Panel builders and site electricians need a three-pole circuit breaker that clips on a DIN rail, guards a three-phase feeder against overload and short circuit, and isolates it for work. It goes into boards whose rows are laid out in 27 mm places, with cables above and below and other devices at each side, so everything is worked from the front with a screwdriver.

All three phases must open together on any fault, even if someone holds the handle on. The handle must not read off while a contact is welded. A trip must show differently from off, and the user must be able to test tripping without a fault. It must lock off with a padlock, only with the contacts open. The case must need no earth.

The maker is an ordinary low-voltage switchgear firm with toolroom, press shop, moulding, machining, joining and assembly. Its regular suppliers cover castings, extrusions, electronics, sintered and turned parts, wire goods, fasteners, plating and printed prototypes.

| Item | Target or limit |
|---|---|
| Yearly volume | 100,000 |
| Width | 81 mm, three places |
| Height | 115 mm at most |
| Depth, handle in any position | 105 mm at most |
| Mass | 0.8 kg at most |
| Rail | IEC 60715 TH35-15, lips 1.5 mm |
| Panel window | 46 mm high (DIN 43880) |
| Rating | 63 A, 415 V, 50 Hz |
| Breaking capacity | 50 kA |
| Impulse across open contacts | 8 kV (8 mm in air) |
| Overload | holds 66 A, trips at 82 A within 1 h |
| Instant trip, curve C | 315 to 630 A |
| Heat at 63 A | 18 W at most |
| Cables | copper, 2.5 to 35 mm², stripped 20 mm, 3.5 N·m, pull 200 N |
| Handle force | 40 N at most |
| Padlock shackle | 6 mm |
| Touch protection from the front | IP20 |
| Air | −30 to 70 °C |

## Design

## What 81 mm leaves for each phase

Three arc chambers, two partitions and two flanks share the width. With 3 mm walls, 81 − 4 × 3 leaves three chambers of 23 mm. The poles therefore sit at a pitch of 26 mm; at 27 mm the flanks would thin to 2 mm.

That uses up the width, so a separate mechanism compartment beside the poles is ruled out. Three single-pole breakers with tied handles would fit, but would need three latch trains and a link to trip the neighbours. I use one mechanism in front of the middle pole and one insulating crossbar that carries all three contact arms.

Line cables enter at the top and load cables at the bottom. The arc chute lies deep in the upper half, with the trip coil in front of it. The bimetal and trip bar take the lower half. A double-break contact would need a second chute, and the chamber, 60 mm long at the chute's depth, has no place for one.

## Opening 8 mm and breaking the arc

An 8 kV impulse asks for 8 mm of air. The crossbar turns 32 degrees, and each arm gives back 5.3 degrees as its spring relaxes. The nearest edges of the tips then stand 8.9 mm apart.

The contact spring gives about 38 N at 6.8 mm from the arm's pin, and the tip is 28.3 mm away: 38 × 6.8 / 28.3 = 9 N. The tips are silver tin oxide on copper.

The fixed contact is bent into a loop that drives the arc outward. A horn and a steel runner lead it into 11 steel plates, 0.8 mm thick at 1.7 mm pitch. Twelve short arcs at an expected 25 to 30 V each make 300 to 360 V, against a phase peak of 415 × √2 / √3 = 339 V. Gas leaves through a slotted baffle and a duct to the back, away from the operator and walled off from the terminal.

## Sensing two kinds of fault

Electronics would need current transformers, a supply and still an actuator in each full chamber. A bimetal senses and pushes by itself. It carries the load current, bends across a 0.4 mm gap and turns the common trip bar. A screw reached through the lower end shield sets the gap.

For short circuits a single conductor past an armature is simplest, but pull goes with the square of ampere-turns. Three turns give nine times the pull of one across the same air gap. The coil is 3.2 mm wire, and its plunger travels 3.3 mm against a spring preload of about 4 N. The striker first frees the latch, then knocks the contact arm open without waiting for the crossbar.

## One latch between hand and contacts

The handle drives the crossbar through a wire link and a hardened cradle, whose beak rests on a hardened latch in the trip bar. With the latch gone the cradle folds, so holding the handle cannot keep the contacts closed. Switched on, the crank stands 9 degrees past dead centre and the springs hold it there.

Two opening springs push the crossbar with about 15 N each when closed. A detent stops the tripped handle halfway, and a red flag moves behind a window. With a welded contact the cradle meets the cover and the handle stops at an estimated 48 of its 71 degrees, still to be tested with the handle forced. A button turns the trip bar for testing.

The padlock flap's tail holds the trip bar turned, so a locked handle runs idle. A horn on the crossbar blocks the flap while the contacts are closed.

## Cables and rail from the front

Each terminal is an M6 screw that bears on a copper strap and draws a cage forward. At 3.5 N·m the clamping force is about 3.5 / (0.2 × 0.006) = 2.9 kN. Folded strip would give too little thread, so the cage is sintered steel with a 5.4 mm roof. The cage opens 10 mm; a 35 mm² cable is about 8 mm across. Ears on the straps carry cable forces into the base.

A pull-down rail clip would be reached from below, where the cables are. Instead a long screw runs from front to back and turns a cam. Half a turn draws the sprung catch back 2.6 mm, and it reaches 2 mm behind the rail's lip. Two fixed hooks take the upper lip.

## Materials and tools for 100,000 a year

- **Base and crossbar:** compression-moulded BMC. The bimetal is expected to run some 100 K above the air, which would soften a polycarbonate chamber. Slides form the hooks, ducts and pin holes.
- **Cover, shields, handle and small insulators:** injection moulded, with draft and cored lumps. The cover and blanks are polycarbonate, the shields, handle, flap and chute parts glass-filled polyamide, and the trip bar, bobbins and strikers PBT. The test button, detent, rail catch, lock collar and cam are acetal.
- **Straps, contacts, plates, runners, yokes and levers:** stamped, with flat blanks where possible.
- **Screws, rivets, cores and plungers:** cold headed.
- **Coils, link and springs:** formed from wire.

Bought parts are the two M2.5 × 25 cover screws with nuts, coiled spring pins, calibration screws, a retaining clip and 10 mm² copper braid.

## Building from the back forward

1. Weld and braze the current paths, and build the solenoids into their yokes.
2. Start the calibration screws in the base, then lay in load sides, chutes, line sides, opening springs and trip spring.
3. Build the mechanism frame, pin the arms to the crossbar, join the frame by the cradle's pin and lay all in. Braze the braids to the bimetals.
4. Add the detent spring and trip bar, then the end shields, which the cover traps.
5. Screw down the finished cover and snap in the grip.
6. Fit the rail catch, lock screw and cam; calibrate and test.

## Check against the brief

| Target | Verdict |
|---|---|
| 100,000 a year | Met in choice of process: every made part comes from a tool or forming machine |
| Width 81 mm | Met, 81 mm |
| Height 115 mm | Met, 103 mm |
| Depth 105 mm | Met: 81 mm switched on, about 92 mm as the handle swings through |
| Mass 0.8 kg | Met by calculation, 0.72 kg |
| TH35-15 rail | Met: recess 35.5 mm, room for 1.5 mm lips |
| 46 mm window | Height met, nose 45 mm; the panel must also clear the shoulders, nearly 50 mm in front of the rail |
| 63 A, 415 V, 50 Hz | To be tested |
| 50 kA | To be tested; arcs of only 300 V in all would fall short of the 339 V peak and call for more plates |
| 8 kV | To be tested; 8.9 mm at the tips, an estimated 8.1 mm at the closest place, which leaves only 0.1 mm for tolerances: the crossbar must open further |
| Overload 66 and 82 A | To be tested |
| Instant trip | To be tested; estimate about 450 A |
| Heat 18 W | To be tested; estimate 15 W |
| Cables | Size and stripped length met: the cage closes from 10 to 0.1 mm, and the cable's room is 20.0 to 20.1 mm deep; 3.5 N·m and 200 N pull to be tested |
| Handle 40 N | To be tested; estimate 16 N |
| 6 mm shackle | Met, eye nearly 8 mm |
| IP20 from the front | To be tested; screw heads lie 2.8 mm down in 7 mm holes, and a fingertip of 4 mm radius enters 2.1 mm |
| −30 to 70 °C | Missed for overload by estimate: from 66 to 82 A the bimetal's rise grows by 100 × (82² − 66²) / 63² = 60 K, against 100 K of air, so the trip bar needs a compensating bimetal; the rest to be tested |
| No earth | Plastic case; insulation round the lock and cover screws to be tested |

Several weak spots remain, and the model still lacks both the snap closing and the stronger cover fastening called for here:

- Closing is only partly independent of the hand: someone who deliberately holds the handle back can close the contacts slowly. On a short circuit that could burn or weld them, so before release they must be made to snap shut whatever the hand does.
- The mechanism shares the middle pole's room; if arc soot jams it in tests, it needs a screen.
- Two screws hold the cover, good for an estimated 7 bar. A 50 kA arc may exceed that and burst the case towards the operator, so before release its fastening must be made to hold, with a margin, the pressure measured in short-circuit tests.
- The shoulders stand up to 49.6 mm in front of the rail, so the panel must clear that. The buyer has yet to be asked whether his panels do; if not, the shoulders must come down.
- The straps clamp with plain faces, which must be grooved if a cable slips at 200 N. The splitter plates' tabs are only snug, but the chamber's walls keep the cheeks on them.
- The side port is a knock-out with no coupling behind it.

design.py (build123d, millimetres) builds the pieces and their assembly, and ends with product, the parts list, where each made piece names the folder of its shop programs. Its other words: bodies: what moves as one, the first standing still; joins: how the copies of a body hold; joints: a tree, each at 0 in the pose drawn; stops: copies that meet at the end of a range; loops: pins that close a linkage; couples: gears, screws, belts and cables; followers: pushed along until they touch; springs: their two ends; order: each copy with the way it comes from, and how far; show: about six seconds of the product at work; stands: false if it is held, hung or bolted down; mounted: what a wall, door or bench holds; prop: only held or worked on; slings: cloth or cord fast to two bodies; yearly: how many are made in a year; spec: the ratings, loads, sizes and flows of such a product. Part 1 of 2:

FILE: design.py
from math import radians, tan

from build123d import *


# Pieces lie on their backs: x across the poles, y up from the rail's middle, z (depth) toward the operator.
# Side profiles are (depth, up) or (depth, up, corner radius); positive angles lift what points forward.
SIDE = Plane.ZY
DRAFT = 0.6
PLAY = 0.2
BOTH = (1, -1)

# Case
WIDTH, HEIGHT, PITCH, WALL = 81, 103, 26, 2.2  # three 27 modules, the outer poles 1 inboard
POLES = (-PITCH, 0, PITCH)
PARTITIONS = (-PITCH / 2, PITCH / 2)
FLANK, END = WIDTH / 2, HEIGHT / 2
SEAM, SHOULDER, CROWN, CROWN_R = 46, 55.5, 79.5, 128
CEILING = SHOULDER - WALL
NOSE = 45  # DIN 43880
RAIL_W, RAIL_T, RAIL_FACE, RAIL_GRIP = 35, 1.5, 6.5, 2  # IEC 60715 TH35
HOOK_FACE = RAIL_FACE - RAIL_T - PLAY
FLOOR, CHAMBER, NECK, NECK_W, NECK_FLOOR = 8.5, 23, 30.2, 15.4, 35
LAP, LAP_X = 4, (37.9, 39.1)  # base and cover overlap along flanks and partitions
BULKHEAD = (35.5, 37.5)  # wall between chamber and terminal
DUCT, DUCT_W, EXHAUST_Y = (9.5, 16.3), 11.5, (29, 44.7)
MOUTH_W, STRIPPED = 10.5, 20
SHIELD_W, SHIELD_IN, SHIELD_BACK, TOOTH, TONGUE_W = 74.8, 49.5, 9.5, 13, 8.8
TEETH = {1: [(-17, -9), (9, 17)], -1: [(-37.4, -33), (-17, -9), (9, 17), (33, 37.4)]}
T_SLOT = (44.5, 47)
BOLTS = [(-PITCH / 2, 35.5), (PITCH / 2, -35.5)]
SPIGOT, SPIGOT_D, BOLT_SEAT, NUT_SEAT = 40, 7.8, 45, 23
LOCK_X, LOCK_Y, LOCK_SEAT = -PITCH / 2, -35.5, 53

# Front
SLOT_W, SLOT_FLOOR, GUARD_R = 22.4, 71, 12
SKIN = 1.1  # blanks, window and tongues
BUTTON_X, BUTTON_Y, BUTTON_W, BUTTON_H = -16, 6, 5.2, 6.2
BUTTON_TIP, BUTTON_HEAD, WELL, BUTTON_STROKE = 61.5, 76.5, (65.8, 67.2), 6.2
WINDOW_Y, WINDOW_W, WINDOW_H, WINDOW_CATCH = -9, 5.8, 4.6, 72.8
FLAP_X, FLAP_W, FLAP_Y, EYE_Y, EYE = 27, 15.4, (-5, 12.3), 4.8, 8
FLAP_AT, FLAP_SWING, FLAP_BACK, TAIL_X, TAIL_W, TAIL_DROP = Vector(77, -1.5), 90, 76, 24, 4.4, 6.9
BLANK_TOP, BLANK_HOOK_Y, BLANK_GAP, BLANK_CATCH = -5.5, -15.5, 13.4, 73.2
SIDE_PORT, SIDE_PORT_Y, SIDE_CATCH, PRY_SLOPE = (69, 75), (-16, 17), -33.5, 0.3

# Pole
SCREW_Y, SCREW_HOLE, SCREW_SHANK, SCREW_THREAD, SCREW_L, SCREW_COLLAR = 43, 7, 16.5, 15.5, 18.7, 52.7
STRAP_W, STRAP_T, STRAP_R, STRAP_Z, STRAP_END = 9.6, 2, 1.6, 33, 48.5
EAR_W, EAR_Y = 14, (32.5, 35.3)  # wedged in a groove of the base, they take the cable's push and pull
STRAP_BACK, STRAP_FACE = STRAP_Z - STRAP_T / 2, STRAP_Z + STRAP_T / 2
CAGE_FLOOR, CAGE_L, CAGE_W, CAGE_OPEN, CAGE_TRAVEL, APRON_L, APRON_T = 4, 9.5, 14.4, 10, 9.9, 6, 1.5
CAGE_ROOF = (STRAP_FACE + PLAY, STRAP_FACE + PLAY + 5.4)
SHELF = STRAP_BACK - CAGE_OPEN - CAGE_FLOOR
ARM_X, ARM_T, CONTACT_Z, CONTACT_W, TIP_T = 2, 2.5, 24.5, 8, 1
COIL_X, COIL_R, COIL_WIRE, COIL_PITCH, COIL_TURNS, COIL_Y, COIL_LEADS = ARM_X, 5.75, 3.2, 3.5, 3, 16.7, (5, 6)
COIL_Z = STRAP_FACE + COIL_WIRE / 2 + COIL_R
YOKE_Y, YOKE_T, YOKE_W, YOKE_TOP = (13.3, 31), 1.5, 10.6, 50.7
BORE, BOBBIN_D, CORE_L, CORE_SEAT, AIR_GAP, PLUNGER_L, RECESS = 6.2, 8, 6, 6.6, 3.3, 11, 4
YOKE_HOLES = (CORE_SEAT - 0.08, BOBBIN_D + 0.1)
PLUNGER_Y = YOKE_Y[0] + CORE_L + AIR_GAP
STEM_D, STEM_IN, HAMMER_Y, ROD_X, ROD_W, ROD_TIP = 2, 8, 4.8, -5, 2, -27.2
PLATES, PLATE_T, PLATE_PITCH, PLATE_Z, PLATE_W, PLATE_Y, PLATE_TAB = 11, 0.8, 1.7, 10.8, 19, (11, 25), (18.8, 23.8)
CHEEK_T, CHEEK_Y, BAFFLE_Y, BAFFLE_TAB = 1.5, (17.3, 29.7), 25.4, (16, 24)
WING_W = PLATE_W + 2 * CHEEK_T
BAFFLE_W = WING_W - 0.8
LINE_WING, CONTACT_WING = (25.6, 28.8), (12.7, 15.5)
BIMETAL_Y, BIMETAL_T, BIMETAL_ROOT, BIMETAL_GAP, ADJUST_Z, FOOT = -26.2, 0.8, 16, 0.4, 14.5, FLOOR + PLAY
BRAID_T, BRAID_W = 3.5, 4
CONTACT_PATH = [(STRAP_Z, 18.3), (STRAP_Z, 11), (28, 2), (13.5, 2), (30.2, 13.7), (30.2, PLATE_Y[1])]
LOAD_PATH = [(STRAP_Z, -STRAP_END), (STRAP_Z, -28.7), (BIMETAL_ROOT, BIMETAL_Y - 1), (FOOT, BIMETAL_Y - 1)]
RUNNER_PATH = [(FLOOR + 0.5, BAFFLE_Y + CHEEK_T / 2), (FLOOR + 0.5, -1), (17.5, -12), (15.5, BIMETAL_Y + 1.3), (FOOT, BIMETAL_Y + 1.3)]
BRAID_Y = BIMETAL_Y + BIMETAL_T + BRAID_T / 2
BRAID_PATH = [(40, BRAID_Y), (34.5, BRAID_Y), (25, -17), (32, -9), (32, -2.5)]
YOKE_LEGS = (YOKE_Y[0] + YOKE_T / 2, YOKE_Y[1] - YOKE_T / 2)
YOKE_PATH = [(STRAP_FACE, YOKE_LEGS[0]), *[(YOKE_TOP - YOKE_T / 2, y) for y in YOKE_LEGS], (COIL_Z - 5.8, YOKE_LEGS[1])]

# Mechanism
TOGGLE_AT, BAR_AT, TRIP_AT, TIE_AT = Vector(65.5, -9), Vector(SEAM, -5), Vector(50, -28.5), Vector(60.45, 4)
DRUM_R, DRUM_W, GRIP_W, GRIP_ANGLE, BARB_X = 10, 15.6, 19.2, 38, (5.5, 7.7)
BAR_D, BAR_SWING, TRIP_D, TRIP_SWING, PIN_D, AXLE_D = 7, 32, 4.4, 20, 2, 3
PIN_SEAT, PIN_EYE = PIN_D, PIN_D + 0.1  # ISO 8750 seats in H12
CRANK_R, CRANK_ANGLE = 4.2, 204  # 9 degrees past dead centre
CRANK = Vector(CRANK_R, 0).rotate(Axis.Z, CRANK_ANGLE)  # from the toggle's axis
CRADLE_PIN = Vector(10.5, 0).rotate(Axis.Z, 245)  # from the crossbar's axis: closing ends by drawing the latch in
KNEE, BEAK_R, BEAK_ANGLE, HEEL = Vector(4.5, 0.1), 12.7, 281, 35  # from the cradle's pin
ARM_PIN, OPENER = Vector(6.8, 3.2), Vector(-3.6, -6)  # from the crossbar's axis
CRADLE_AT, CRANK_AT = BAR_AT + CRADLE_PIN, TOGGLE_AT + CRANK
KNEE_AT = CRADLE_AT + KNEE
LINK_L, LINK_X, LINK_R, LINK_LEG = (KNEE_AT - CRANK_AT).length, 8.9, 3.5, 8
CRADLE_X, CRADLE_T, LATCH_T = 4.5, 1.5, 2
FRAME_X, FRAME_T, FRAME_FOOT, FRAME_Y = 10, 1, 37, (-13, -2)
RIVET_D, RIVET_HOLE = 2, 2.1
SPRING_X, OPENER_FLOOR, RETURN_Y, RETURN_FLOOR, POCKET = -9, 24, -21.5, 34, (-4.8, 3.2)
STOP_TAB = Vector(-3, 6.25)
LEDGE = SEAM + STOP_TAB.rotate(Axis.Z, BAR_SWING).X
DETENT_X, DETENT_W, DETENT_Y, DETENT_NOSE, TRACK_R = -5.2, 4.8, 10, (9.9, 146), 8.6
TRACK_TOOTH = [(TRACK_R, 178), (9.15, 187), (9.6, 196), (DRUM_R, 205), (DRUM_R, 207), (TRACK_R, 212)]  # radius, angle
FLAG_X, FLAG_Y = -17, (14, 17.5)
TEST_ARM, TEST_ARM_W, TEST_ARM_T = [(0, 0), (0, 8), (11, 18), (11, 30), (9.2, 36.5)], 4.6, 2.9
LOCK_ARM, LOCK_ARM_X = [*TEST_ARM[:2], (9, 19), (19.2, 29.6), (18.4, 31)], (20.5, 23.5)
TORSION_R, TORSION_WIRE, TORSION_PITCH, TORSION_TURNS, TORSION_LEGS, TORSION_X = 3.3, 0.5, 0.53, 3, (15, 9.5), -9.7
CAM_R, CAM_THROW, CATCH_Z, CATCH_W, CATCH_STROKE = 4, 1.3, (0.9, 2.8, 4.7), 15, 3
CATCH_GUIDE = (LOCK_X - CATCH_W / 2 - 2.3, LOCK_X + CATCH_W / 2 + 2.3), (CATCH_Z[1] - 0.4, CATCH_Z[2] + 0.4)
CATCH_SPRING_X, CATCH_SPRING_Y = 14.3, (-36, -21)

# Coil springs: wire, outside, active coils, free and fitted length
SPRINGS = {"contact": (0.8, 4.8, 4.5, 10.7, POCKET[1] - POCKET[0]),
           "opening": (0.6, 4, 14, 25, SEAM + OPENER.X - OPENER_FLOOR),
           "trip": (0.3, 3.8, 12, 18.2, TRIP_AT.X - 1 - RETURN_FLOOR),
           "plunger": (0.35, 3.1, 7, 11.3, AIR_GAP + RECESS),
           "detent": (0.6, 4.6, 4.5, 11.3, SLOT_FLOOR - WALL - TIE_AT.X),
           "button": (0.3, 3.8, 6, 11.5, BUTTON_HEAD - WELL[1]),
           "catch": (0.5, 4, 12, 19.5, CATCH_SPRING_Y[1] - CATCH_SPRING_Y[0])}


def polar(radius, angle, centre=(0, 0)):
    return tuple(Vector(centre) + Vector(radius, 0).rotate(Axis.Z, angle))[:2]


def span(size, middle=0):
    return middle - size / 2, middle + size / 2


def edge(side, *pair):
    return tuple(side * value for value in pair)


def oblong(a, b, *radius):
    return [(a[0], b[0], *radius), (a[1], b[0], *radius), (a[1], b[1], *radius), (a[0], b[1], *radius)]


def mirrored(half):
    return half + [(-x, y) for x, y in reversed(half)]


def winged(x, y, wing):
    """Outline of a strip with a wing to each side of the chamber."""
    half = [(x[1], y[0]), (x[1], wing[0]), (WING_W / 2, wing[0]), (WING_W / 2, wing[1]), (x[1], wing[1]), (x[1], y[1])]
    return half + [(x[0] if a == x[1] else -a, b) for a, b in reversed(half)]


# Blanked and pressed outlines
ARM = [(7.7, -4.6, 1.2), (10, 1, 3), (10, 6.4, 3.2), (2, 6.4, 3), (0, 7.1, 3), (-5.3, 7.5, 2), (-13, 3, 3), (-16.5, 2.5, 1), (-18.5, 4, 1), (-24.5, 4, 1),
       (-24.5, -1, 2), (-14, -3.5, 3), (-4, 3.2, 2), (2.8, 3.2, 0.5), (4.7, 0.7, 1), (4.7, -4.6, 0.8)]
CRADLE = [(-2.7, 2.7, 2.6), (-2.7, -2, 2), (3.2, -9.5, 0.8), *[polar(BEAK_R, BEAK_ANGLE + turn) for turn in range(0, HEEL + 1, 5)],
          (6, -3.6, 1), (7.2, -1.5, 2), (7.2, 2.7, 2.6)]
LATCH = [(-5.92, 2), (-10.3, 2, 1), (-10.3, -1, 1.5), (-7, -3.8, 2), (-1.6, -3.8), (-0.4, -3.3), (0.7, -3.8),
         (0.7, -0.8), (-0.4, -1.3), (-1.6, -0.8), (-6.5, -0.8, 0.5)]
TRIP_NOTCH, BAR_NOTCH = span(TRIP_D + 0.1, TRIP_AT.Y), span(BAR_D + 0.15, SEAM)
SIDE_PLATE = [(FRAME_FOOT, FRAME_Y[0], 1), (43.5, FRAME_Y[0], 1), (43.5, -27.5, 1), (46.3, -29.8, 0.5), (46.3, -32, 0.5), (51, -32), (51, TRIP_NOTCH[0]),
              *[(47.75, y, 2.2) for y in TRIP_NOTCH], (53, TRIP_NOTCH[1], 1), (53, -19.5, 1), (58, -14.5, 2), (68.6, -14.5, 3), (68.6, 7.2, 3),
              (57, 7.2, 3), (BAR_NOTCH[1], FRAME_Y[1], 0.5), *[(z, -8.55, 3.5) for z in BAR_NOTCH[::-1]], (BAR_NOTCH[0], FRAME_Y[1], 0.5),
              (FRAME_FOOT, FRAME_Y[1], 1)]
BIMETAL = [(-4.75, FOOT, 0.5), (4.75, FOOT, 0.5), (4.75, 34, 1), (1.1, 38.5, 1), (1.1, 44.5, 0.5), (-3.4, 44.5, 0.5), (-3.4, 38.5, 1), (-4.75, 36, 1)]
CAGE = oblong(span(CAGE_W), (SHELF, CAGE_ROOF[1]), 1.5)
CAGE_WINDOW = oblong(span(CAGE_OPEN + PLAY), (STRAP_BACK - CAGE_OPEN, CAGE_ROOF[0]), 0.6)
APRON = oblong(span(MOUTH_W + 0.5), (SHELF - APRON_L, SHELF + 2), 1)
STRAP_EDGE = [(STRAP_W / 2, EAR_Y[0]), *[(EAR_W / 2, y) for y in EAR_Y], (STRAP_W / 2, EAR_Y[1]), (STRAP_W / 2, STRAP_END)]
LINE_STRAP = mirrored([*[(WING_W / 2, y) for y in LINE_WING], (STRAP_W / 2, LINE_WING[1]), *STRAP_EDGE])
SPLITTER = winged(span(PLATE_W), PLATE_Y, PLATE_TAB) + [(ARM_X + x, y, 0.8) for x, y in ((-5, PLATE_Y[0]), (-5, 14), (0, 19), (5, 14), (5, PLATE_Y[0]))]


# Features

def side(x):
    return SIDE.offset(-x)


def level(z):
    return Plane.XY.offset(z)


def across(y):
    return Plane.XZ.offset(-y)


def outline(plane, points):
    with BuildSketch(plane) as sketch:
        Polygon(*[tuple(p)[:2] for p in points], align=None)
        for a, b, radius in (p for p in points if len(p) == 3):
            fillet(sketch.vertices().sort_by_distance((a, b, 0))[0], radius)
    return sketch.sketch


def disc_on(plane, d):
    with BuildSketch(plane) as sketch:
        Circle(d / 2)
    return sketch.sketch


def drafted(sketch, way, mode=Mode.ADD):
    """Extrudes a sketch along a vector, narrowing with the mould's draft."""
    way = Vector(way)
    for face in sketch.faces():
        with BuildPart() as feature:
            extrude(face, way.length, dir=way)
            walls = feature.faces().filter_by(lambda f: abs(f.normal_at().dot(way.normalized())) < 0.5)
            draft(walls, Plane(face.center(), z_dir=way), DRAFT)
        add(feature.part, mode=mode)


def block(x, y, z, mode=Mode.ADD, radius=()):
    """A drafted block from depth z[0] to z[1]."""
    drafted(outline(level(z[0]), oblong(x, y, *radius)), (0, 0, z[1] - z[0]), mode)


def pocket(x, y, z, radius=()):
    block(x, y, z, Mode.SUBTRACT, radius)


def prism(points, x, mode=Mode.ADD):
    """A side profile from x[0] to x[1]."""
    extrude(outline(side(min(x)), points), abs(x[1] - x[0]), dir=(1, 0, 0), mode=mode)


def slab(x, y, z, mode=Mode.ADD):
    prism(oblong(z, y), x, mode)


def boss(x, y, d, z, mode=Mode.ADD, end_d=None):
    """A drafted round from depth z[0] to z[1]."""
    length = abs(z[1] - z[0])
    with Locations(Plane((x, y, z[0]), z_dir=(0, 0, z[1] - z[0]))):
        Cone(d / 2, end_d / 2 if end_d else d / 2 - length * tan(radians(DRAFT)), length, align=None, mode=mode)


def rod(centre, d, x, mode=Mode.ADD):
    """A round along x."""
    with Locations((sum(x) / 2, Vector(centre).Y, Vector(centre).X)):
        Cylinder(d / 2, abs(x[1] - x[0]), rotation=(0, 90, 0), mode=mode)


def upright(x, z, d, y, mode=Mode.ADD):
    """A round along y."""
    with Locations((x, sum(y) / 2, z)):
        Cylinder(d / 2, abs(y[1] - y[0]), rotation=(90, 0, 0), mode=mode)


def crown(inset, mode=Mode.INTERSECT):
    """Trims to the nose's curved front, or to a surface so far under it."""
    rod((CROWN - CROWN_R, 0), 2 * (CROWN_R - inset), span(2 * WIDTH), mode)


def crown_recess(x, y, depth, radius=()):
    with BuildPart() as cutter:
        block(x, y, (CROWN + 1, SLOT_FLOOR), radius=radius)
        crown(depth, Mode.SUBTRACT)
    add(cutter.part, mode=Mode.SUBTRACT)


def under_crown(x, y, z, inset=SKIN, mode=Mode.ADD):
    with BuildPart() as feature:
        block(x, y, z)
        crown(inset)
    add(feature.part, mode=mode)


def strip(plane, path, thickness, radius, width):
    """Strip bent along a centre line, half its width to each side of the plane."""
    with BuildSketch(plane) as section:
        with BuildLine():
            FilletPolyline(*path, radius=radius + thickness / 2)
        trace(line_width=thickness)
    extrude(section.sketch, width / 2, both=True)


def hook(root, catch, face, out, back=0, thick=1.2, barb=0.35):
    """Outline (along, across) of a snap arm whose barb stands over the face of its opening. With a sloped back it can be prised out."""
    way, skin = 1 if catch > root else -1, face - 0.05 * out
    crest, tip = catch + way * back, catch + way * (back + 1)
    return [(root, skin), (catch, skin), (crest, face + barb * out), (tip, skin - 0.1 * out), (tip, skin - thick * out), (root, skin - thick * out)]


def turned(profile):
    revolve(outline(Plane.XZ, profile), Axis.Z)


def cross(size, arm):
    a, s = arm / 2, size / 2
    return [(s, -a), (s, a), (a, a), (a, s), (-a, s), (-a, a), (-s, a), (-s, -a), (-a, -a), (-a, -s), (a, -s), (a, -a)]


# Case

def duct(x):
    """Leads to the calibration screw."""
    with BuildPart() as hollow:
        drafted(outline(across(-END), oblong(span(DUCT_W, x), DUCT)), (0, 16.5, 0))
    return hollow.part


def exhaust(x):
    """Vents the chamber to the back, walled off from the terminal."""
    with BuildPart() as hollow:
        block(span(DUCT_W, x), EXHAUST_Y, (0, DUCT[1]))
        block(span(DUCT_W, x), (EXHAUST_Y[1] - 1, 48), (0, RAIL_FACE))
    return hollow.part


def catch_guide():
    with BuildPart() as guide:
        drafted(outline(across(-46), oblong(*CATCH_GUIDE)), (0, 29, 0))
    return guide.part


def make_base():
    lip = SHIELD_BACK - PLAY
    with BuildPart() as base:
        for height, back in ((91, 0), (95.8, RAIL_FACE), (101.4, 27.5)):
            block(span(WIDTH), span(height), (SEAM, back))
        for end in BOTH:
            # Seat of the shield between the ears of the side walls
            slab((-SHIELD_W / 2, TEETH[end][-1][1]), edge(end, 45, END), (RAIL_FACE, lip))
            slab(span(SHIELD_W), edge(end, 45, SHIELD_IN - PLAY), (RAIL_FACE, lip))
            pocket(span(SHIELD_W + 1), edge(end, 47, 55), (SEAM, lip))
            for tooth in TEETH[end]:
                block(tooth, edge(end, 46, END), (lip, TOOTH))
            for hand, x in zip((-1, 1), PARTITIONS):
                block(edge(hand, FLANK - 1.5, FLANK), edge(end, 47.5, 50.7), (SEAM, 49.5))
                block(span(10, x), edge(end, 46, SHIELD_IN - 0.1), (lip, SEAM))
                for y, floor in ((44.5, SEAM - 1.9), (48, TOOTH - 1.7)):
                    pocket(span(6.2, x), edge(end, y, 50.6), (SEAM, floor))
            for x in POLES:  # pockets for cage, apron and cable end, and the strap's seat
                pocket(span(NECK_W, x), edge(end, BULKHEAD[1], 50), (SEAM, SHELF))
                pocket(span(MOUTH_W + 2, x), edge(end, SCREW_Y + CAGE_L / 2 - APRON_T - 0.35, 50), (SHELF, SHELF - APRON_L - 0.5))
                pocket(span(MOUTH_W + 0.5, x), edge(end, END - STRIPPED - 0.25, 39), (SEAM, STRAP_BACK - CAGE_OPEN))
                pocket(span(MOUTH_W + 0.5, x), edge(end, NECK - 1, 39), (SEAM, STRAP_BACK if end > 0 else STRAP_BACK - 0.8))
                pocket(span(EAR_W + 0.4, x), edge(end, *EAR_Y), (NECK_FLOOR, STRAP_BACK))
        for x in POLES:  # chambers
            pocket(span(CHAMBER, x), span(2 * NECK), (SEAM, FLOOR))
            pocket(span(NECK_W, x), span(2 * BULKHEAD[0]), (SEAM, NECK_FLOOR))
            add([duct(x), exhaust(x)], mode=Mode.SUBTRACT)
            block(span(8, x), (-NECK - 1, BIMETAL_Y - STRAP_T - 0.3), (FLOOR, ADJUST_Z + 3))
            block(span(10, x + ARM_X), (BIMETAL_Y + BIMETAL_T + 1, -21), (FLOOR, FOOT + 1.6))  # backs the bimetal's foot
            upright(x, ADJUST_Z, 2.6, (-36, BIMETAL_Y), Mode.SUBTRACT)
            for hand in BOTH:
                block((x + hand * 9, x + hand * 12.5), (-17, 0.3), (FLOOR, FRAME_FOOT if x else SEAM - 3))
                block((x + hand * (PLATE_W / 2 + PLAY), x + hand * 12.5), (-1, CHEEK_Y[0] - 0.1), (FLOOR, NECK_FLOOR))
            pocket(span(WING_W + 0.4, x), CONTACT_WING, (NECK_FLOOR, STRAP_BACK))  # seat of the fixed contact
            block((x - 12.5, x + ROD_X + 0.8), (-18.5, -15), (FLOOR, COIL_Z + ROD_W / 2))  # guides the striker's rod
            pocket(span(ROD_W + 0.5, x + ROD_X), (-19, -14), (SEAM, LEDGE))
            if x:
                block((x - 12.5, x - 5.2), (-NECK - 1, 0.3), (FLOOR, LEDGE))
                boss(x + SPRING_X, BAR_AT.Y + OPENER.Y - 0.2, 4.9, (LEDGE, OPENER_FLOOR), Mode.SUBTRACT)
                pocket(span(10, x * 1.15), (-43, -21), (0, 6), (2,))
        boss(POLES[0] + SPRING_X, RETURN_Y, 4.4, (LEDGE, RETURN_FLOOR), Mode.SUBTRACT)
        pocket(span(2 * (FRAME_X + FRAME_T + PLAY)), (FRAME_Y[0] - 0.1, FRAME_Y[1] + PLAY), (SEAM, FRAME_FOOT))
        for hand in BOTH:  # laps, and posts that close the partitions under the trip bar
            for y in ((-25, -10), (0, NECK)):
                block(edge(hand, 13.2, PITCH - CHAMBER / 2), y, (SEAM, SEAM + LAP))
            pocket(edge(hand, LAP_X[0] - 0.8, LAP_X[1] + 0.15), span(2 * BULKHEAD[0] + 0.4), (SEAM, SEAM - LAP))
            block(span(PITCH - CHAMBER, hand * PITCH / 2), span(TRIP_D, TRIP_AT.Y), (SEAM, TRIP_AT.X - TRIP_D / 2 - PLAY))
        rod(BAR_AT, BAR_D + PLAY, span(30), Mode.SUBTRACT)
        boss(*BOLTS[0], SPIGOT_D, (SEAM, SPIGOT), Mode.SUBTRACT)  # locates the cover, whose far tubes lie in slots
        for x in PARTITIONS:
            pocket(span(SPIGOT_D + PLAY, x), span(SPIGOT_D + 0.8, LOCK_Y), (SEAM, SPIGOT), (SPIGOT_D / 2 - PLAY,))
        for x, y in BOLTS:
            boss(x, y, 3.4, (SPIGOT, NUT_SEAT), Mode.SUBTRACT)
            with BuildSketch(mode=Mode.PRIVATE) as trap, Locations((x, y)):
                RegularPolygon(2.85, 6, major_radius=False)
            drafted(trap.sketch, (0, 0, NUT_SEAT), Mode.SUBTRACT)
        boss(LOCK_X, LOCK_Y, 4.4, (SPIGOT, 12), Mode.SUBTRACT)
        boss(LOCK_X, LOCK_Y, 3.4, (12, 4), Mode.SUBTRACT)
        # Foot for the IEC 60715 rail, with a fixed hook at each side
        recess = RAIL_W + 0.5
        pocket(span(WIDTH + 2), span(recess), (0, RAIL_FACE))
        for hand in BOTH:
            tip = RAIL_W / 2 - RAIL_GRIP
            claw = [(1, 19), (1, tip + 1.2), (2.5, tip), (HOOK_FACE - 0.3, tip), (HOOK_FACE, tip + 1.5), (HOOK_FACE, 19)]  # relieved for the swing
            drafted(outline(side(hand * 30), claw), (hand * 10, 0, 0))
        for y, depth in (((21.3, 25.5), 5.5), ((17, 22), 1.2), ((33.5, 38.5), 1.5), ((-37, -31), 1.5)):
            pocket(span(WIDTH + 2), y, (0, depth))
        # Guide of the rail catch
        pocket(span(CATCH_W + 0.5, LOCK_X), (-46, -17), (0, CATCH_Z[1]))
        add(catch_guide(), mode=Mode.SUBTRACT)
        pocket((LOCK_X, LOCK_X + CATCH_SPRING_X + 2.4), (-24.5, -17), (0, CATCH_Z[2] + 0.15))
        pocket(span(4.8, LOCK_X + CATCH_SPRING_X), (CATCH_SPRING_Y[0], -17), (0, CATCH_Z[2] + 0.15))
        for hand in BOTH:  # keyways for accessories
            for end in BOTH:
                prism([(z, end * y) for z, y in ((8.5, 40.5), (16.5, 40.5), (16.5, 44.5), (12, 44.5), (12, 49), (8.5, 49))], edge(hand, 38, 41), Mode.SUBTRACT)
            slab(edge(hand, 40.1, 41), (40.5, END), (16.5, 40), Mode.SUBTRACT)
        slab((-41, -40.1), (-3, 3.7), (31.5, 39.5), Mode.SUBTRACT)
    return base.part


def side_blank_plate(gap):
    with BuildPart() as plate:
        back = SEAM + 1.3 - gap
        prism([(back, 9 - gap), (67.5 - gap, 9 - gap), (67.5 - gap, -19.3 - gap), (CROWN, -19.3 - gap), (CROWN, 21 + gap), (back, 21 + gap)],
              (-FLANK + 0.2 - 5 * gap, -FLANK + 0.2 + SKIN))
        crown(1.3 - gap)
    return plate.part


def make_cover():
    with BuildPart() as cover:
        under_crown(span(WIDTH), span(NOSE + 0.2), (SEAM, CROWN + 1), 0)
        fillet(cover.faces().filter_by(GeomType.CYLINDER).edges(), 0.9)
        pocket(span(SLOT_W + 0.2), span(NOSE + 2), (CROWN + 1, SLOT_FLOOR))
        fillet(cover.edges().filter_by(Axis.X).filter_by_position(Axis.Z, *span(1, SLOT_FLOOR)), 1.5)
        block(span(WIDTH), span(93.6), (SEAM, SHOULDER))
        block(span(SHIELD_W + 0.6), span(2 * (SHIELD_IN - PLAY)), (SEAM, SHOULDER))
        prism([(SHOULDER, 22), (SHOULDER + 0.6, 22), (SHOULDER + 0.6, 26), (SHOULDER, 27)], span(WIDTH - 0.25))
        rod(TOGGLE_AT, 2 * GUARD_R, span(SLOT_W + 1))
        # Three chambers
        for x, top in (((-LAP_X[0], -13), CROWN), (span(CHAMBER + 0.5), SLOT_FLOOR - WALL), ((13, LAP_X[0]), CROWN)):
            pocket(x, span(2 * BULKHEAD[0]), (SEAM, CEILING))
            under_crown(x, span(NOSE - 2 * WALL), (SEAM, top), WALL, Mode.SUBTRACT)
        for hand in BOTH:
            block(edge(hand, *LAP_X), span(2 * BULKHEAD[0]), (SEAM, SEAM - LAP + PLAY))
        rod(TOGGLE_AT, 2 * DRUM_R + 0.6, span(2 * FRAME_X), Mode.SUBTRACT)
        pocket(span(DRUM_W + 0.6), (TOGGLE_AT.Y - 9.7, TOGGLE_AT.Y + 9), (CROWN, SLOT_FLOOR - WALL - 1))
        pocket(span(DRUM_W + 0.6), span(24, TOGGLE_AT.Y), (CROWN, SLOT_FLOOR))
        for end in BOTH:
            for x in POLES:
                pocket(span(NECK_W - 0.4, x), edge(end, BULKHEAD[1], 48), (SEAM, CEILING))
                block(span(MOUTH_W + 0.3, x), edge(end, *BULKHEAD), (SEAM, STRAP_FACE + PLAY))  # closes the bulkhead over the strap
                boss(x, end * SCREW_Y, SCREW_HOLE + 2.4, (CEILING, SCREW_COLLAR))  # keeps the live head beyond a finger
                boss(x, end * SCREW_Y, SCREW_HOLE, (SHOULDER, SCREW_COLLAR), Mode.SUBTRACT)
                pocket(span(TONGUE_W + 0.6, x), edge(end, 45, END), (SEAM, SHOULDER))
            for x in PARTITIONS:  # T-slots for phase barriers
                pocket(span(3.8, x), edge(end, *T_SLOT), (SHOULDER, SEAM))
                pocket(span(1.9, x), edge(end, 46, END), (SHOULDER, SEAM))
                for hand in BOTH:
                    pocket((x + hand * 3.6, x + hand * 7), edge(end, BULKHEAD[1], 47.4), (SEAM, CEILING))
                    pocket((x + hand * 1, x + hand * 7), edge(end, BULKHEAD[1], 42.6), (SEAM, CEILING))
            drafted(outline(side(-FLANK), oblong((SEAM + 1.2, SHOULDER - 1.4), edge(end, 41, 45.6))), (5, 0, 0), Mode.SUBTRACT)
            pocket((35.4, 38.4), edge(end, 40, 45), (SHOULDER, SEAM + 1.5))
            pocket((38, 42), edge(end, 40, END), (SHOULDER, 52))
        pocket((TONGUE_W / 2, PARTITIONS[1]), (-END, -48.7), (SHOULDER, SHOULDER - SKIN))  # pry slot at the lower shield
        for x, y in BOLTS:
            boss(x, y, SPIGOT_D, (CEILING, SPIGOT + PLAY))
            boss(x, y, 9.6, (CEILING, 51), end_d=7)
            boss(x, y, 4.9, (SHOULDER, BOLT_SEAT), Mode.SUBTRACT)
            boss(x, y, 9.3, (SHOULDER, 52.5), Mode.SUBTRACT, 4.7)
            boss(x, y, 2.8, (BOLT_SEAT, SPIGOT), Mode.SUBTRACT)
        # Seat of the rail lock, with its two marks and turning arrows
        boss(LOCK_X, LOCK_Y, 10.6, (CEILING, LOCK_SEAT - 1.1))
        boss(LOCK_X, LOCK_Y, 7, (CEILING, SPIGOT + PLAY))  # sleeve across the seam, for creepage
        boss(LOCK_X, LOCK_Y, 8.6, (SHOULDER, LOCK_SEAT), Mode.SUBTRACT)
        boss(LOCK_X, LOCK_Y, 3.6, (LOCK_SEAT, SPIGOT), Mode.SUBTRACT)
        with BuildSketch(Plane((LOCK_X, LOCK_Y, SHOULDER))):
            with BuildLine():
                for start in (-45, 135):
                    CenterArc((0, 0), 7.8, start, 95)
            trace(line_width=1)
            with PolarLocations(7.8, 2, -44):
                Polygon((-1.2, 0), (0, -2), (1.2, 0), align=None)
            with Locations((0, 7)):
                Rectangle(0.5, 3)
            with Locations((0, -6.7)):
                Circle(1.5)
                Circle(0.9, mode=Mode.SUBTRACT)
        extrude(amount=-0.3, mode=Mode.SUBTRACT)
        # Ribs over the yokes, the detent spring's cup, and bearing caps
        for x in POLES:
            block(span(YOKE_W, x + COIL_X), span(1.4, 27), (CEILING, YOKE_TOP + PLAY))
        boss(DETENT_X, DETENT_Y, 7.2, (SLOT_FLOOR - WALL, 65))
        boss(DETENT_X, DETENT_Y, 5, (65, SLOT_FLOOR - WALL), Mode.SUBTRACT)
        rod(BAR_AT, BAR_D + PLAY, span(30), Mode.SUBTRACT)
        rod(TRIP_AT, TRIP_D + 2 * PLAY, span(38), Mode.SUBTRACT)
        pocket(span(30), span(TRIP_D + 0.5, TRIP_AT.Y), (SEAM, TRIP_AT.X))
        # Label field, test button well and flag window
        crown_recess((-37, -13.2), (-21, 20.5), 0.25, (0.8,))
        under_crown(span(BUTTON_W + 3, BUTTON_X), span(BUTTON_H + 3, BUTTON_Y), (CROWN, WELL[0]))
        pocket(span(BUTTON_W + 0.5, BUTTON_X), span(BUTTON_H + 0.5, BUTTON_Y), (CROWN, BUTTON_HEAD - BUTTON_STROKE), (0.8,))
        boss(BUTTON_X, BUTTON_Y, 4.3, (BUTTON_HEAD - BUTTON_STROKE, WELL[1]), Mode.SUBTRACT)
        boss(BUTTON_X, BUTTON_Y, 2.9, (WELL[1], WELL[0]), Mode.SUBTRACT)
        under_crown(span(7.2, BUTTON_X), span(6.4, WINDOW_Y), (CROWN, WINDOW_CATCH))
        crown_recess(span(WINDOW_W + PLAY, BUTTON_X), span(WINDOW_H + PLAY, WINDOW_Y), SKIN)
        pocket(span(4.55, BUTTON_X), span(3.8, WINDOW_Y), (CROWN, WINDOW_CATCH))
        # Padlock flap's recess, hinge and stop; the post fills the flap's eye
        under_crown(span(FLAP_W + 3, FLAP_X), (0, 15.5), (CROWN, FLAP_BACK - 1.6))
        under_crown((17, FLANK - 1.5), span(4.4, FLAP_AT.Y), (CROWN, 75))
        under_crown(span(TAIL_W, TAIL_X), (FLAP_AT.Y + 10, FLAP_AT.Y + 12), (CROWN, FLAP_AT.X - TAIL_DROP))
        pocket(span(FLAP_W + 0.5, FLAP_X), (0, FLAP_Y[1] + 0.3), (CROWN, FLAP_BACK - PLAY))
        under_crown(span(EYE - 0.7, FLAP_X), span(EYE - 0.7, EYE_Y), (FLAP_BACK - PLAY, CROWN + 1), 0)
        pocket(span(EYE - 4, FLAP_X), span(EYE - 4, EYE_Y), (74, 77.2))
        pocket(span(6.4, FLAP_X), (12, 14.3), (CROWN, FLAP_BACK - PLAY))
        pocket(span(FLAP_W + 0.5, FLAP_X), (BLANK_TOP, 1), (CROWN, 72))
        crown_recess(span(FLAP_W + 0.5, FLAP_X), (-NOSE, BLANK_TOP + 1), SKIN)
        for x, out in zip(span(BLANK_GAP, FLAP_X), (-1, 1)):  # the wall is closed under the blank but for its snap arms
            under_crown((x - 0.3 * out, x + 1.5 * out), span(3.2, BLANK_HOOK_Y), (CROWN, BLANK_CATCH))
            pocket((x - 1.8 * out, x + 0.05 * out), span(3.5, BLANK_HOOK_Y), (CROWN, 72))
        rod(FLAP_AT, PIN_SEAT, (17, FLANK), Mode.SUBTRACT)
        boss(14.5, -18.5, 1.4, (78.3, 77.7), Mode.SUBTRACT, 0.3)  # drill point
        # Seat of the side blank: a knock-out for auxiliaries between the slots of its snap arms
        for y, out in zip(SIDE_PORT_Y, (-1, 1)):
            under_crown((-FLANK + 1.5, SIDE_CATCH), (y, y + 1.6 * out), (CROWN, SIDE_PORT[0]))
        add(side_blank_plate(PLAY), mode=Mode.SUBTRACT)
        for y, out in zip(SIDE_PORT_Y, (-1, 1)):
            slab((-FLANK, -FLANK + 3), (y, y - 1.8 * out), SIDE_PORT, Mode.SUBTRACT)
        slab((-FLANK, -FLANK + 0.2 + SKIN), (-20.3, -19), span(4, 72), Mode.SUBTRACT)  # pry notch
    return cover.part


def shield(end):
    """Drawn as at the top. Its feet stand in the base, and the cover traps its lugs."""
    plate = (SHIELD_IN, END)
    with BuildPart() as part:
        prism([(SHIELD_BACK, SHIELD_IN), (SHOULDER, SHIELD_IN), (SHOULDER, END, 0.8), (SHIELD_BACK, END)], span(SHIELD_W))
        if end > 0:
            slab((TEETH[end][-1][1], SHIELD_W / 2), plate, (RAIL_FACE, SHIELD_BACK))
        for left, right in TEETH[end]:
            slab((left - PLAY, right + PLAY), plate, (0, TOOTH), Mode.SUBTRACT)
        for x in POLES:
            slab(span(MOUTH_W, x), plate, (STRAP_BACK - CAGE_OPEN, STRAP_BACK), Mode.SUBTRACT)
            fillet(part.edges(Select.LAST).group_by(Axis.Y)[-1], 1.2)  # leads the cable in
            drafted(outline(across(SHIELD_IN), oblong(span(TONGUE_W, x), (SHOULDER - SKIN, SHOULDER))), (0, -4.2, 0))
            boss(x, SCREW_Y, SCREW_HOLE, (SHOULDER, CEILING), Mode.SUBTRACT)
            if end < 0:
                upright(x, ADJUST_Z, 2.4, plate, Mode.SUBTRACT)  # for the calibration key
        for hand, x in zip((-1, 1), PARTITIONS):
            slab(span(5, x), (48.6, 50.1), (TOOTH - 1.5, TOOTH + 3))
            drafted(outline(across(SHIELD_IN), oblong(span(5.4, x), (SEAM - 1.6, SEAM - 0.1))), (0, -4.6, 0))
            slab(span(3, x), (T_SLOT[0] + 0.4, T_SLOT[1] - PLAY), (SEAM - 1, SEAM + 1.3))
            slab(span(3.2, x), plate, (SEAM - 0.1, SEAM + 1.5), Mode.SUBTRACT)
            slab(span(1.8, x), plate, (SHOULDER - 4, SHOULDER), Mode.SUBTRACT)
            slab(edge(hand, 37, 38.2), (SHIELD_IN, SHIELD_IN + 1), (51, SHOULDER))
    return part.part


def make_upper_shield():
    return shield(1)


def make_lower_shield():
    return shield(-1)


def make_side_blank():
    with BuildPart() as blank:
        add(side_blank_plate(0))
        for y, out in zip(SIDE_PORT_Y, (-1, 1)):
            extrude(outline(level(sum(SIDE_PORT) / 2), hook(-FLANK + 1, SIDE_CATCH, y, out, PRY_SLOPE, thick=1.1, barb=0.5)), 2, both=True)
    return blank.part


def snap_plate(x, y, gap, hook_y, catch):
    """A skin flush with the nose, on two snap arms."""
    middle = sum(x) / 2
    with BuildPart() as plate:
        slab(x, y, (SLOT_FLOOR, CROWN + 1))
        crown(SKIN, Mode.SUBTRACT)
        for out in BOTH:
            extrude(outline(Plane.ZX.offset(hook_y), hook(CROWN, catch - PLAY, middle + out * gap / 2, out)), 1.5, both=True)
        crown(0)
    return plate.part


def make_front_blank():
    return snap_plate(span(FLAP_W, FLAP_X), (-NOSE / 2 + 0.3, BLANK_TOP), BLANK_GAP, BLANK_HOOK_Y, BLANK_CATCH)


def make_window():
    return snap_plate(span(WINDOW_W, BUTTON_X), span(WINDOW_H, WINDOW_Y), 4.4, WINDOW_Y, WINDOW_CATCH)


def make_padlock_flap():
    """The crossbar's horn lets it out only with the contacts open. Out, its tail holds the latch off, so the toggle runs idle."""
    with BuildPart() as flap:
        leaf = [(79.4, FLAP_Y[0], 1), (CROWN, 3), (78.9, FLAP_Y[1]), (77.8, FLAP_Y[1]), (77.6, FLAP_Y[1] - 1),  # lip for a nail
                (FLAP_BACK, FLAP_Y[1] - 1), (FLAP_BACK, 0.6), (75, -0.4), (75, FLAP_Y[0], 1)]
        rim = [tuple(FLAP_AT + Vector(14.7, 0).rotate(Axis.Z, angle))[:2] for angle in range(246, 210, -8)]
        stop = FLAP_AT.Y - TAIL_DROP
        tail = [(76.8, -4), (76.6, -7), (74, -12), *rim, (64, stop, 0.5), (68, stop), (71, -4.9), (74.8, -4.3), (76, -3.5)]
        drafted(outline(side(TAIL_X), [*tail[:2], (75.2, -8), (73.5, -4.6), *tail[-2:]]), (9, 0, 0))  # gusset
        for x, out in zip(span(FLAP_W, FLAP_X), (-1, 1)):
            drafted(outline(side(TAIL_X), leaf), (x - TAIL_X, 0, 0))
            drafted(outline(side(TAIL_X), tail), (out * TAIL_W / 2, 0, 0))
        pocket(span(EYE, FLAP_X), span(EYE, EYE_Y), (CROWN, FLAP_BACK - 1), (0.6,))
        rod(FLAP_AT, PIN_SEAT - 0.02, span(20, FLAP_X), Mode.SUBTRACT)  # the spring pin brakes it on a land 2 long
        for out in BOTH:
            drafted(disc_on(side(TAIL_X + 11 * out), PIN_D + 0.4), (-10 * out, 0, 0), Mode.SUBTRACT)
    return flap.part


def make_test_button():
    with BuildPart() as button:
        turned([(0, BUTTON_TIP), (1.3, BUTTON_TIP, 1.2), (1.3, WELL[0] - 0.55), (0.95, WELL[0] - 0.55), (0.95, WELL[0]),
                (1.3, WELL[0]), (1.3, BUTTON_HEAD), (0, BUTTON_HEAD)])
        extrude(outline(level(BUTTON_HEAD), oblong(span(BUTTON_W), span(BUTTON_H), 0.6)), CROWN + 0.3 - BUTTON_HEAD)
    return button.part


# Rail lock

LOCK_SCREW = [(0, CATCH_Z[0]), (1.2, CATCH_Z[0]), (1.5, CATCH_Z[0] + 0.4), (1.5, 54), (2.5, 54), (2.5, 55.2), (1.8, 55.8), (0, 55.8)]
LOCK_DRIVE = (cross(3.2, 0.8), 55.8, 54.4)


def make_lock_screw():
    with BuildPart() as screw:
        turned(LOCK_SCREW)
        extrude(outline(level(LOCK_DRIVE[2]), LOCK_DRIVE[0]), 2, mode=Mode.SUBTRACT)
    return screw.part


def make_lock_collar():
    with BuildPart() as collar:
        turned([(1.46, LOCK_SEAT), (4.1, LOCK_SEAT), (4.1, 55.4, 0.4), (2.7, 55.4), (2.7, 54), (1.46, 54)])
        boss(0, 2.7, 1.4, (SHOULDER, 54.6), Mode.SUBTRACT)  # pointer
    return collar.part


def make_lock_cam():  # half a turn draws the catch off the rail
    with BuildPart() as cam:
        boss(0, CAM_THROW, 2 * CAM_R, (CATCH_Z[2], CATCH_Z[0]))
        Cylinder(1.46, 12, mode=Mode.SUBTRACT)
        boss(0, 3.3, 1.6, (CATCH_Z[0], CATCH_Z[2]), Mode.SUBTRACT)
    return cam.part


def make_rail_catch():
    back, middle, front = CATCH_Z
    tip, cam = RAIL_GRIP - RAIL_W / 2, LOCK_Y + CAM_THROW
    with BuildPart() as catch:
        plan = [(-CATCH_W / 2, -42), (CATCH_W / 2, -42), (CATCH_W / 2, CATCH_SPRING_Y[1]), (CATCH_SPRING_X + 2, CATCH_SPRING_Y[1]),
                (CATCH_SPRING_X + 2, tip), (-CATCH_W / 2, tip)]
        for z in (back, front):
            drafted(outline(level(middle), plan), (0, 0, z - middle))
        block(span(CATCH_W + 3.6), (-42, -22), (middle, front))
        prism([(front - 0.8, tip), (back, tip), (back, tip - 2.3)], span(40), Mode.SUBTRACT)  # lead-in
        pocket(span(11.4), (cam - CAM_R, cam + CAM_R + CATCH_STROKE), (front, back))
        upright(CATCH_SPRING_X, middle, 2.6, (CATCH_SPRING_Y[1] - 9, CATCH_SPRING_Y[1] + 1))
    return catch.part


def make_rail():
    lip, back = RAIL_FACE - RAIL_T / 2, RAIL_FACE - 15 + RAIL_T / 2
    with BuildPart() as rail:
        strip(side(20), [(lip, RAIL_W / 2), (lip, 12.75), (back, 12.75), (back, -12.75), (lip, -12.75), (lip, -RAIL_W / 2)], RAIL_T, 0.8, 160)
    return rail.part


# Current path

TERMINAL_SCREW = [(0, 0), (2.4, 0), (3, 0.6), (3, SCREW_THREAD), (2.68, SCREW_THREAD), (2.68, SCREW_SHANK),
                  (4.1, SCREW_SHANK), (4.1, SCREW_L - 0.6), (2.6, SCREW_L), (0, SCREW_L)]
TERMINAL_DRIVE, TERMINAL_SLOT = (cross(4.8, 1.3), SCREW_L, SCREW_L - 1.9), (1, SCREW_L - 1.1)
CORE = [(1.2, -1), (4, -1), (4, 0), (CORE_SEAT / 2, 0), (CORE_SEAT / 2, YOKE_T), (BORE / 2 + 0.025, YOKE_T), (BORE / 2 + 0.025, CORE_L - 0.3),
        (2.9, CORE_L), (1.2, CORE_L)]
PLUNGER = [(0, STEM_IN), (STEM_D / 2 - 0.04, STEM_IN), (STEM_D / 2 - 0.04, RECESS), (1.7, RECESS), (1.7, 0), (2.9, 0), (2.9, PLUNGER_L - 0.3),
           (2.6, PLUNGER_L), (0, PLUNGER_L)]


def make_terminal_screw():
    with BuildPart() as screw:
        turned(TERMINAL_SCREW)
        extrude(outline(level(TERMINAL_DRIVE[2]), TERMINAL_DRIVE[0]), 3, mode=Mode.SUBTRACT)
        slab(span(10), span(TERMINAL_SLOT[0]), (TERMINAL_SLOT[1], 22), Mode.SUBTRACT)
    return screw.part


def make_cage():  # sintered, as a folded lap is too thin for one diameter of M6
    with BuildPart() as cage:
        extrude(outline(Plane.XZ, CAGE) - outline(Plane.XZ, CAGE_WINDOW), CAGE_L / 2, both=True)
        extrude(outline(across(CAGE_L / 2), APRON), APRON_T, dir=(0, -1, 0))  # closes the mouth behind the rising floor
        with Locations(level(CAGE_ROOF[1])):
            Hole(3, CAGE_ROOF[1] - STRAP_Z)
    return cage.part


def make_line_strap():  # both straps clamp with a plain face
    with BuildPart() as strap:
        extrude(outline(level(STRAP_BACK), LINE_STRAP), STRAP_T)
    return strap.part


def make_load_strap():
    with BuildPart() as strap:
        strip(SIDE, LOAD_PATH, STRAP_T, STRAP_R, STRAP_W)
        slab(span(EAR_W), edge(-1, *EAR_Y), (STRAP_BACK, STRAP_FACE))
    return strap.part


def make_fixed_contact():  # its loop blows the arc along the horn, which runs on over the chute and screens the coil
    with BuildPart() as contact:
        strip(side(ARM_X), CONTACT_PATH, STRAP_T, STRAP_R, CONTACT_W)
        slab(span(WING_W), CONTACT_WING, (STRAP_BACK, STRAP_FACE))
    return contact.part


def make_fixed_tip():
    with BuildPart() as tip:
        Box(5, TIP_T, 5)
    return tip.part


def make_moving_tip():
    with BuildPart() as tip:
        Box(ARM_T, TIP_T, 4)
    return tip.part


def blanked(points, thickness, holes=(), d=0):
    with BuildPart() as plate:
        prism(points, span(thickness))
        for centre in holes:
            rod(centre, d, span(thickness), Mode.SUBTRACT)
    return plate.part


def make_contact_arm():
    return blanked(ARM, ARM_T, [ARM_PIN], PIN_EYE)


def make_braid():
    with BuildPart() as braid:
        strip(SIDE, BRAID_PATH, BRAID_T, 2, BRAID_W)
    return braid.part


def make_bimetal():  # grade TB1435; its screw bows the load strap and so sets the gap to the trip bar
    with BuildPart() as bimetal:
        extrude(outline(across(BIMETAL_Y), BIMETAL), BIMETAL_T, dir=(0, 1, 0))
    return bimetal.part


def wound(radius, wire, pitch, turns, legs):
    """A left-hand coil about z, with a straight leg at each end."""
    with BuildPart() as coil:
        with BuildLine() as path:
            for half in range(2 * turns):
                add(Helix(pitch, pitch / 2, radius, (0, 0, half * pitch / 2), lefthand=True, mode=Mode.PRIVATE).rotate(Axis.Z, 180 * half))
            first = Line((radius, legs[0], 0), (radius, 0, 0))
            Line((radius, 0, turns * pitch), (radius, -legs[1], turns * pitch))
        with BuildSketch(Plane(first @ 0, z_dir=first % 0)):
            Circle(wire / 2)
        sweep(path=path.wire())
    return coil.part


def make_coil():  # trips at about 450 A; its enamel is not drawn
    return wound(COIL_R, COIL_WIRE, COIL_PITCH, COIL_TURNS, COIL_LEADS)


def make_yoke():
    with BuildPart() as yoke:
        strip(SIDE, YOKE_PATH, YOKE_T, YOKE_T / 2, YOKE_W)
        fillet(yoke.edges().filter_by(Axis.Y).group_by(Axis.Z)[1], 4)
        for y, d in zip(YOKE_Y, YOKE_HOLES):
            upright(0, COIL_Z, d, span(4, y), Mode.SUBTRACT)
    return yoke.part

def make_bobbin():
    top, roof = YOKE_Y[1] - YOKE_Y[0], CORE_L + AIR_GAP + PLUNGER_L
    with BuildPart() as bobbin:
        turned([(BORE / 2, YOKE_T), (BOBBIN_D / 2, YOKE_T), (BOBBIN_D / 2, top), (4.7, top), (4.7, roof + 1), (1, roof + 1), (1, roof),
                (BORE / 2 - 0.11, roof), (BORE / 2, CORE_L)])
    return bobbin.part


def make_core():
    with BuildPart() as core:
        turned(CORE)
    return core.part


def make_plunger():
    with BuildPart() as plunger:
        turned(PLUNGER)
    return plunger.part


def make_striker():  # its rod frees the latch, then its hammer knocks the contact arm open
    beam = YOKE_Y[0] - 1.5
    with BuildPart() as striker:
        upright(COIL_X, 0, STEM_D, (beam, PLUNGER_Y + STEM_IN))
        (left, right), (inner, outer) = span(ROD_W, ROD_X), span(3, COIL_X)
        plan = [(left, ROD_TIP), (right, ROD_TIP), (right, beam - 3, 1), (inner, beam - 3, 1), (inner, HAMMER_Y), (outer, HAMMER_Y), (outer, beam), (left, beam, 2)]
        extrude(outline(Plane.XY, plan), ROD_W / 2 + 0.05, both=True)
        for tip, x in ((ROD_TIP, (left, right)), (HAMMER_Y, (inner, outer))):  # bevelled to clear the turned trip bar and the open arm
            prism([(0, tip), (ROD_W, tip), (ROD_W, tip + 1)], x, Mode.SUBTRACT)
    return striker.part


# Arc chute

def make_splitter_plate():
    with BuildPart() as plate:
        extrude(outline(Plane.XY, SPLITTER), PLATE_T / 2, both=True)
    return plate.part


def make_chute_cheek():
    x = span(CHEEK_T)
    with BuildPart() as cheek:
        slab(x, CHEEK_Y, (FLOOR, STRAP_BACK - 0.1))
        slab(x, (BAFFLE_Y - 0.05, BAFFLE_Y + CHEEK_T + 0.05), (BAFFLE_TAB[0] - 0.05, BAFFLE_TAB[1] + 0.05), Mode.SUBTRACT)
        for n in range(PLATES):
            slab(x, (PLATE_TAB[0] + 0.04, PLATE_TAB[1] - 0.04), span(PLATE_T, PLATE_Z + n * PLATE_PITCH), Mode.SUBTRACT)
    return cheek.part


def make_arc_runner():  # brazed to the bimetal's foot with the strap; the baffle holds its other end down
    with BuildPart() as runner:
        strip(side(ARM_X), RUNNER_PATH, 1, 1, CONTACT_W)
    return runner.part


def make_baffle():
    with BuildPart() as baffle:
        y = (BAFFLE_Y, BAFFLE_Y + CHEEK_T)
        slab(span(PLATE_W - PLAY), y, (FLOOR + 1.05, STRAP_BACK - 0.1))
        slab(span(BAFFLE_W), y, BAFFLE_TAB)
        with BuildSketch(across(BAFFLE_Y)), Locations((0, (FLOOR + 1 + STRAP_BACK) / 2)), GridLocations(3, 10, 5, 2):
            SlotOverall(8.5, 1.5, rotation=90)
        extrude(amount=-CHEEK_T, mode=Mode.SUBTRACT)
    return baffle.part


# Mechanism

def make_toggle_drum():
    socket = [(3.8, -2.5), (5, -2.5), (5, -2.05), (11, -2.05), (11, 2.05), (5, 2.05), (5, 2.5), (3.8, 2.5)]
    with BuildPart() as drum:
        with BuildSketch(SIDE, mode=Mode.PRIVATE) as disc:
            Circle(DRUM_R)
            Polygon(*socket, align=None, rotation=GRIP_ANGLE, mode=Mode.SUBTRACT)
        for hand in BOTH:
            drafted(disc.sketch, (hand * DRUM_W / 2, 0, 0))
            with BuildSketch(side(hand * DRUM_W / 2), mode=Mode.PRIVATE) as hollow:
                Circle(TRACK_R - 1.2)
                Polygon(*oblong((0, 11), span(7.4)), align=None, rotation=GRIP_ANGLE, mode=Mode.SUBTRACT)
                Circle(2.8, mode=Mode.SUBTRACT)
            drafted(hollow.sketch, (-hand * 2.5, 0, 0), Mode.SUBTRACT)
            with BuildSketch(side(hand * DRUM_W / 2), mode=Mode.PRIVATE) as deep:
                add(hollow.sketch_local)
                Polygon(*oblong((0, DRUM_R), span(5)), align=None, rotation=CRANK_ANGLE, mode=Mode.SUBTRACT)
            drafted(deep.sketch, (-hand * (DRUM_W / 2 - 1), 0, 0), Mode.SUBTRACT)
            hub = hand * (FRAME_X - PLAY)
            drafted(disc_on(SIDE, 5.6), (hub, 0, 0))
            drafted(disc_on(side(hub), AXLE_D + 0.3), (-hub, 0, 0), Mode.SUBTRACT)
        with BuildSketch(side(-DRUM_W / 2)):  # the detent's track: a gentle ramp toward off, a steep flank toward on
            Polygon((0, 0), *[polar(2 * DRUM_R, angle) for angle in (137, 185, 233)], align=None)
            Circle(TRACK_R, mode=Mode.SUBTRACT)
            Polygon((0, 0), *[polar(*point) for point in TRACK_TOOTH], align=None, mode=Mode.SUBTRACT)
        extrude(amount=DETENT_W + 2 * PLAY, dir=(1, 0, 0), mode=Mode.SUBTRACT)
        rod((-TORSION_R - TORSION_WIRE / 2 - 0.8, -7.9), 1.6, (TORSION_X, -7))  # spring peg
        rod(CRANK, PIN_D + 0.15, span(DRUM_W), Mode.SUBTRACT)
    return drum.part


def make_toggle_grip():
    paddle = [(15.5, 21.2, 0.6), (12.6, 21.4, 0.6), (9.5, 15), (SLOT_FLOOR - TOGGLE_AT.X, 13), (SLOT_FLOOR - TOGGLE_AT.X, 5), (9, 2), (15.5, 7.5, 0.6), (14.3, 13.3, 12)]
    hollow = [(13.4, 7.6, 0.6), (12.4, 15, 0.6), (7.6, 11.9, 0.6)]
    with BuildPart() as grip:
        for radius, width in ((DRUM_R + 0.05, DRUM_W), (GUARD_R + 0.3, GRIP_W)):
            with BuildSketch(SIDE, mode=Mode.PRIVATE) as profile:
                add(outline(Plane.XY, paddle), rotation=-GRIP_ANGLE)
                Circle(radius, mode=Mode.SUBTRACT)
            for hand in BOTH:
                drafted(profile.sketch, (hand * width / 2, 0, 0))
        with BuildSketch(SIDE):  # seam down the middle
            add(outline(Plane.XY, paddle).moved(Pos(0.15, 0)), rotation=-GRIP_ANGLE)
            Circle(GUARD_R + 0.5, mode=Mode.SUBTRACT)
        extrude(amount=0.2, both=True)
        block(span(9), span(4.1), (DRUM_R + 0.5, 3.9))  # the tongue carries the hand's force, four barbs keep it in
        for hand in BOTH:
            drafted(outline(side(hand * GRIP_W / 2), hollow).rotate(Axis.X, GRIP_ANGLE), (-hand * (GRIP_W / 2 - 1), 0, 0), Mode.SUBTRACT)
            for out in BOTH:
                prism(hook(DRUM_R + 0.5, 4.9, 2.1 * out, out, thick=0.9), edge(hand, *BARB_X))
    return grip.part
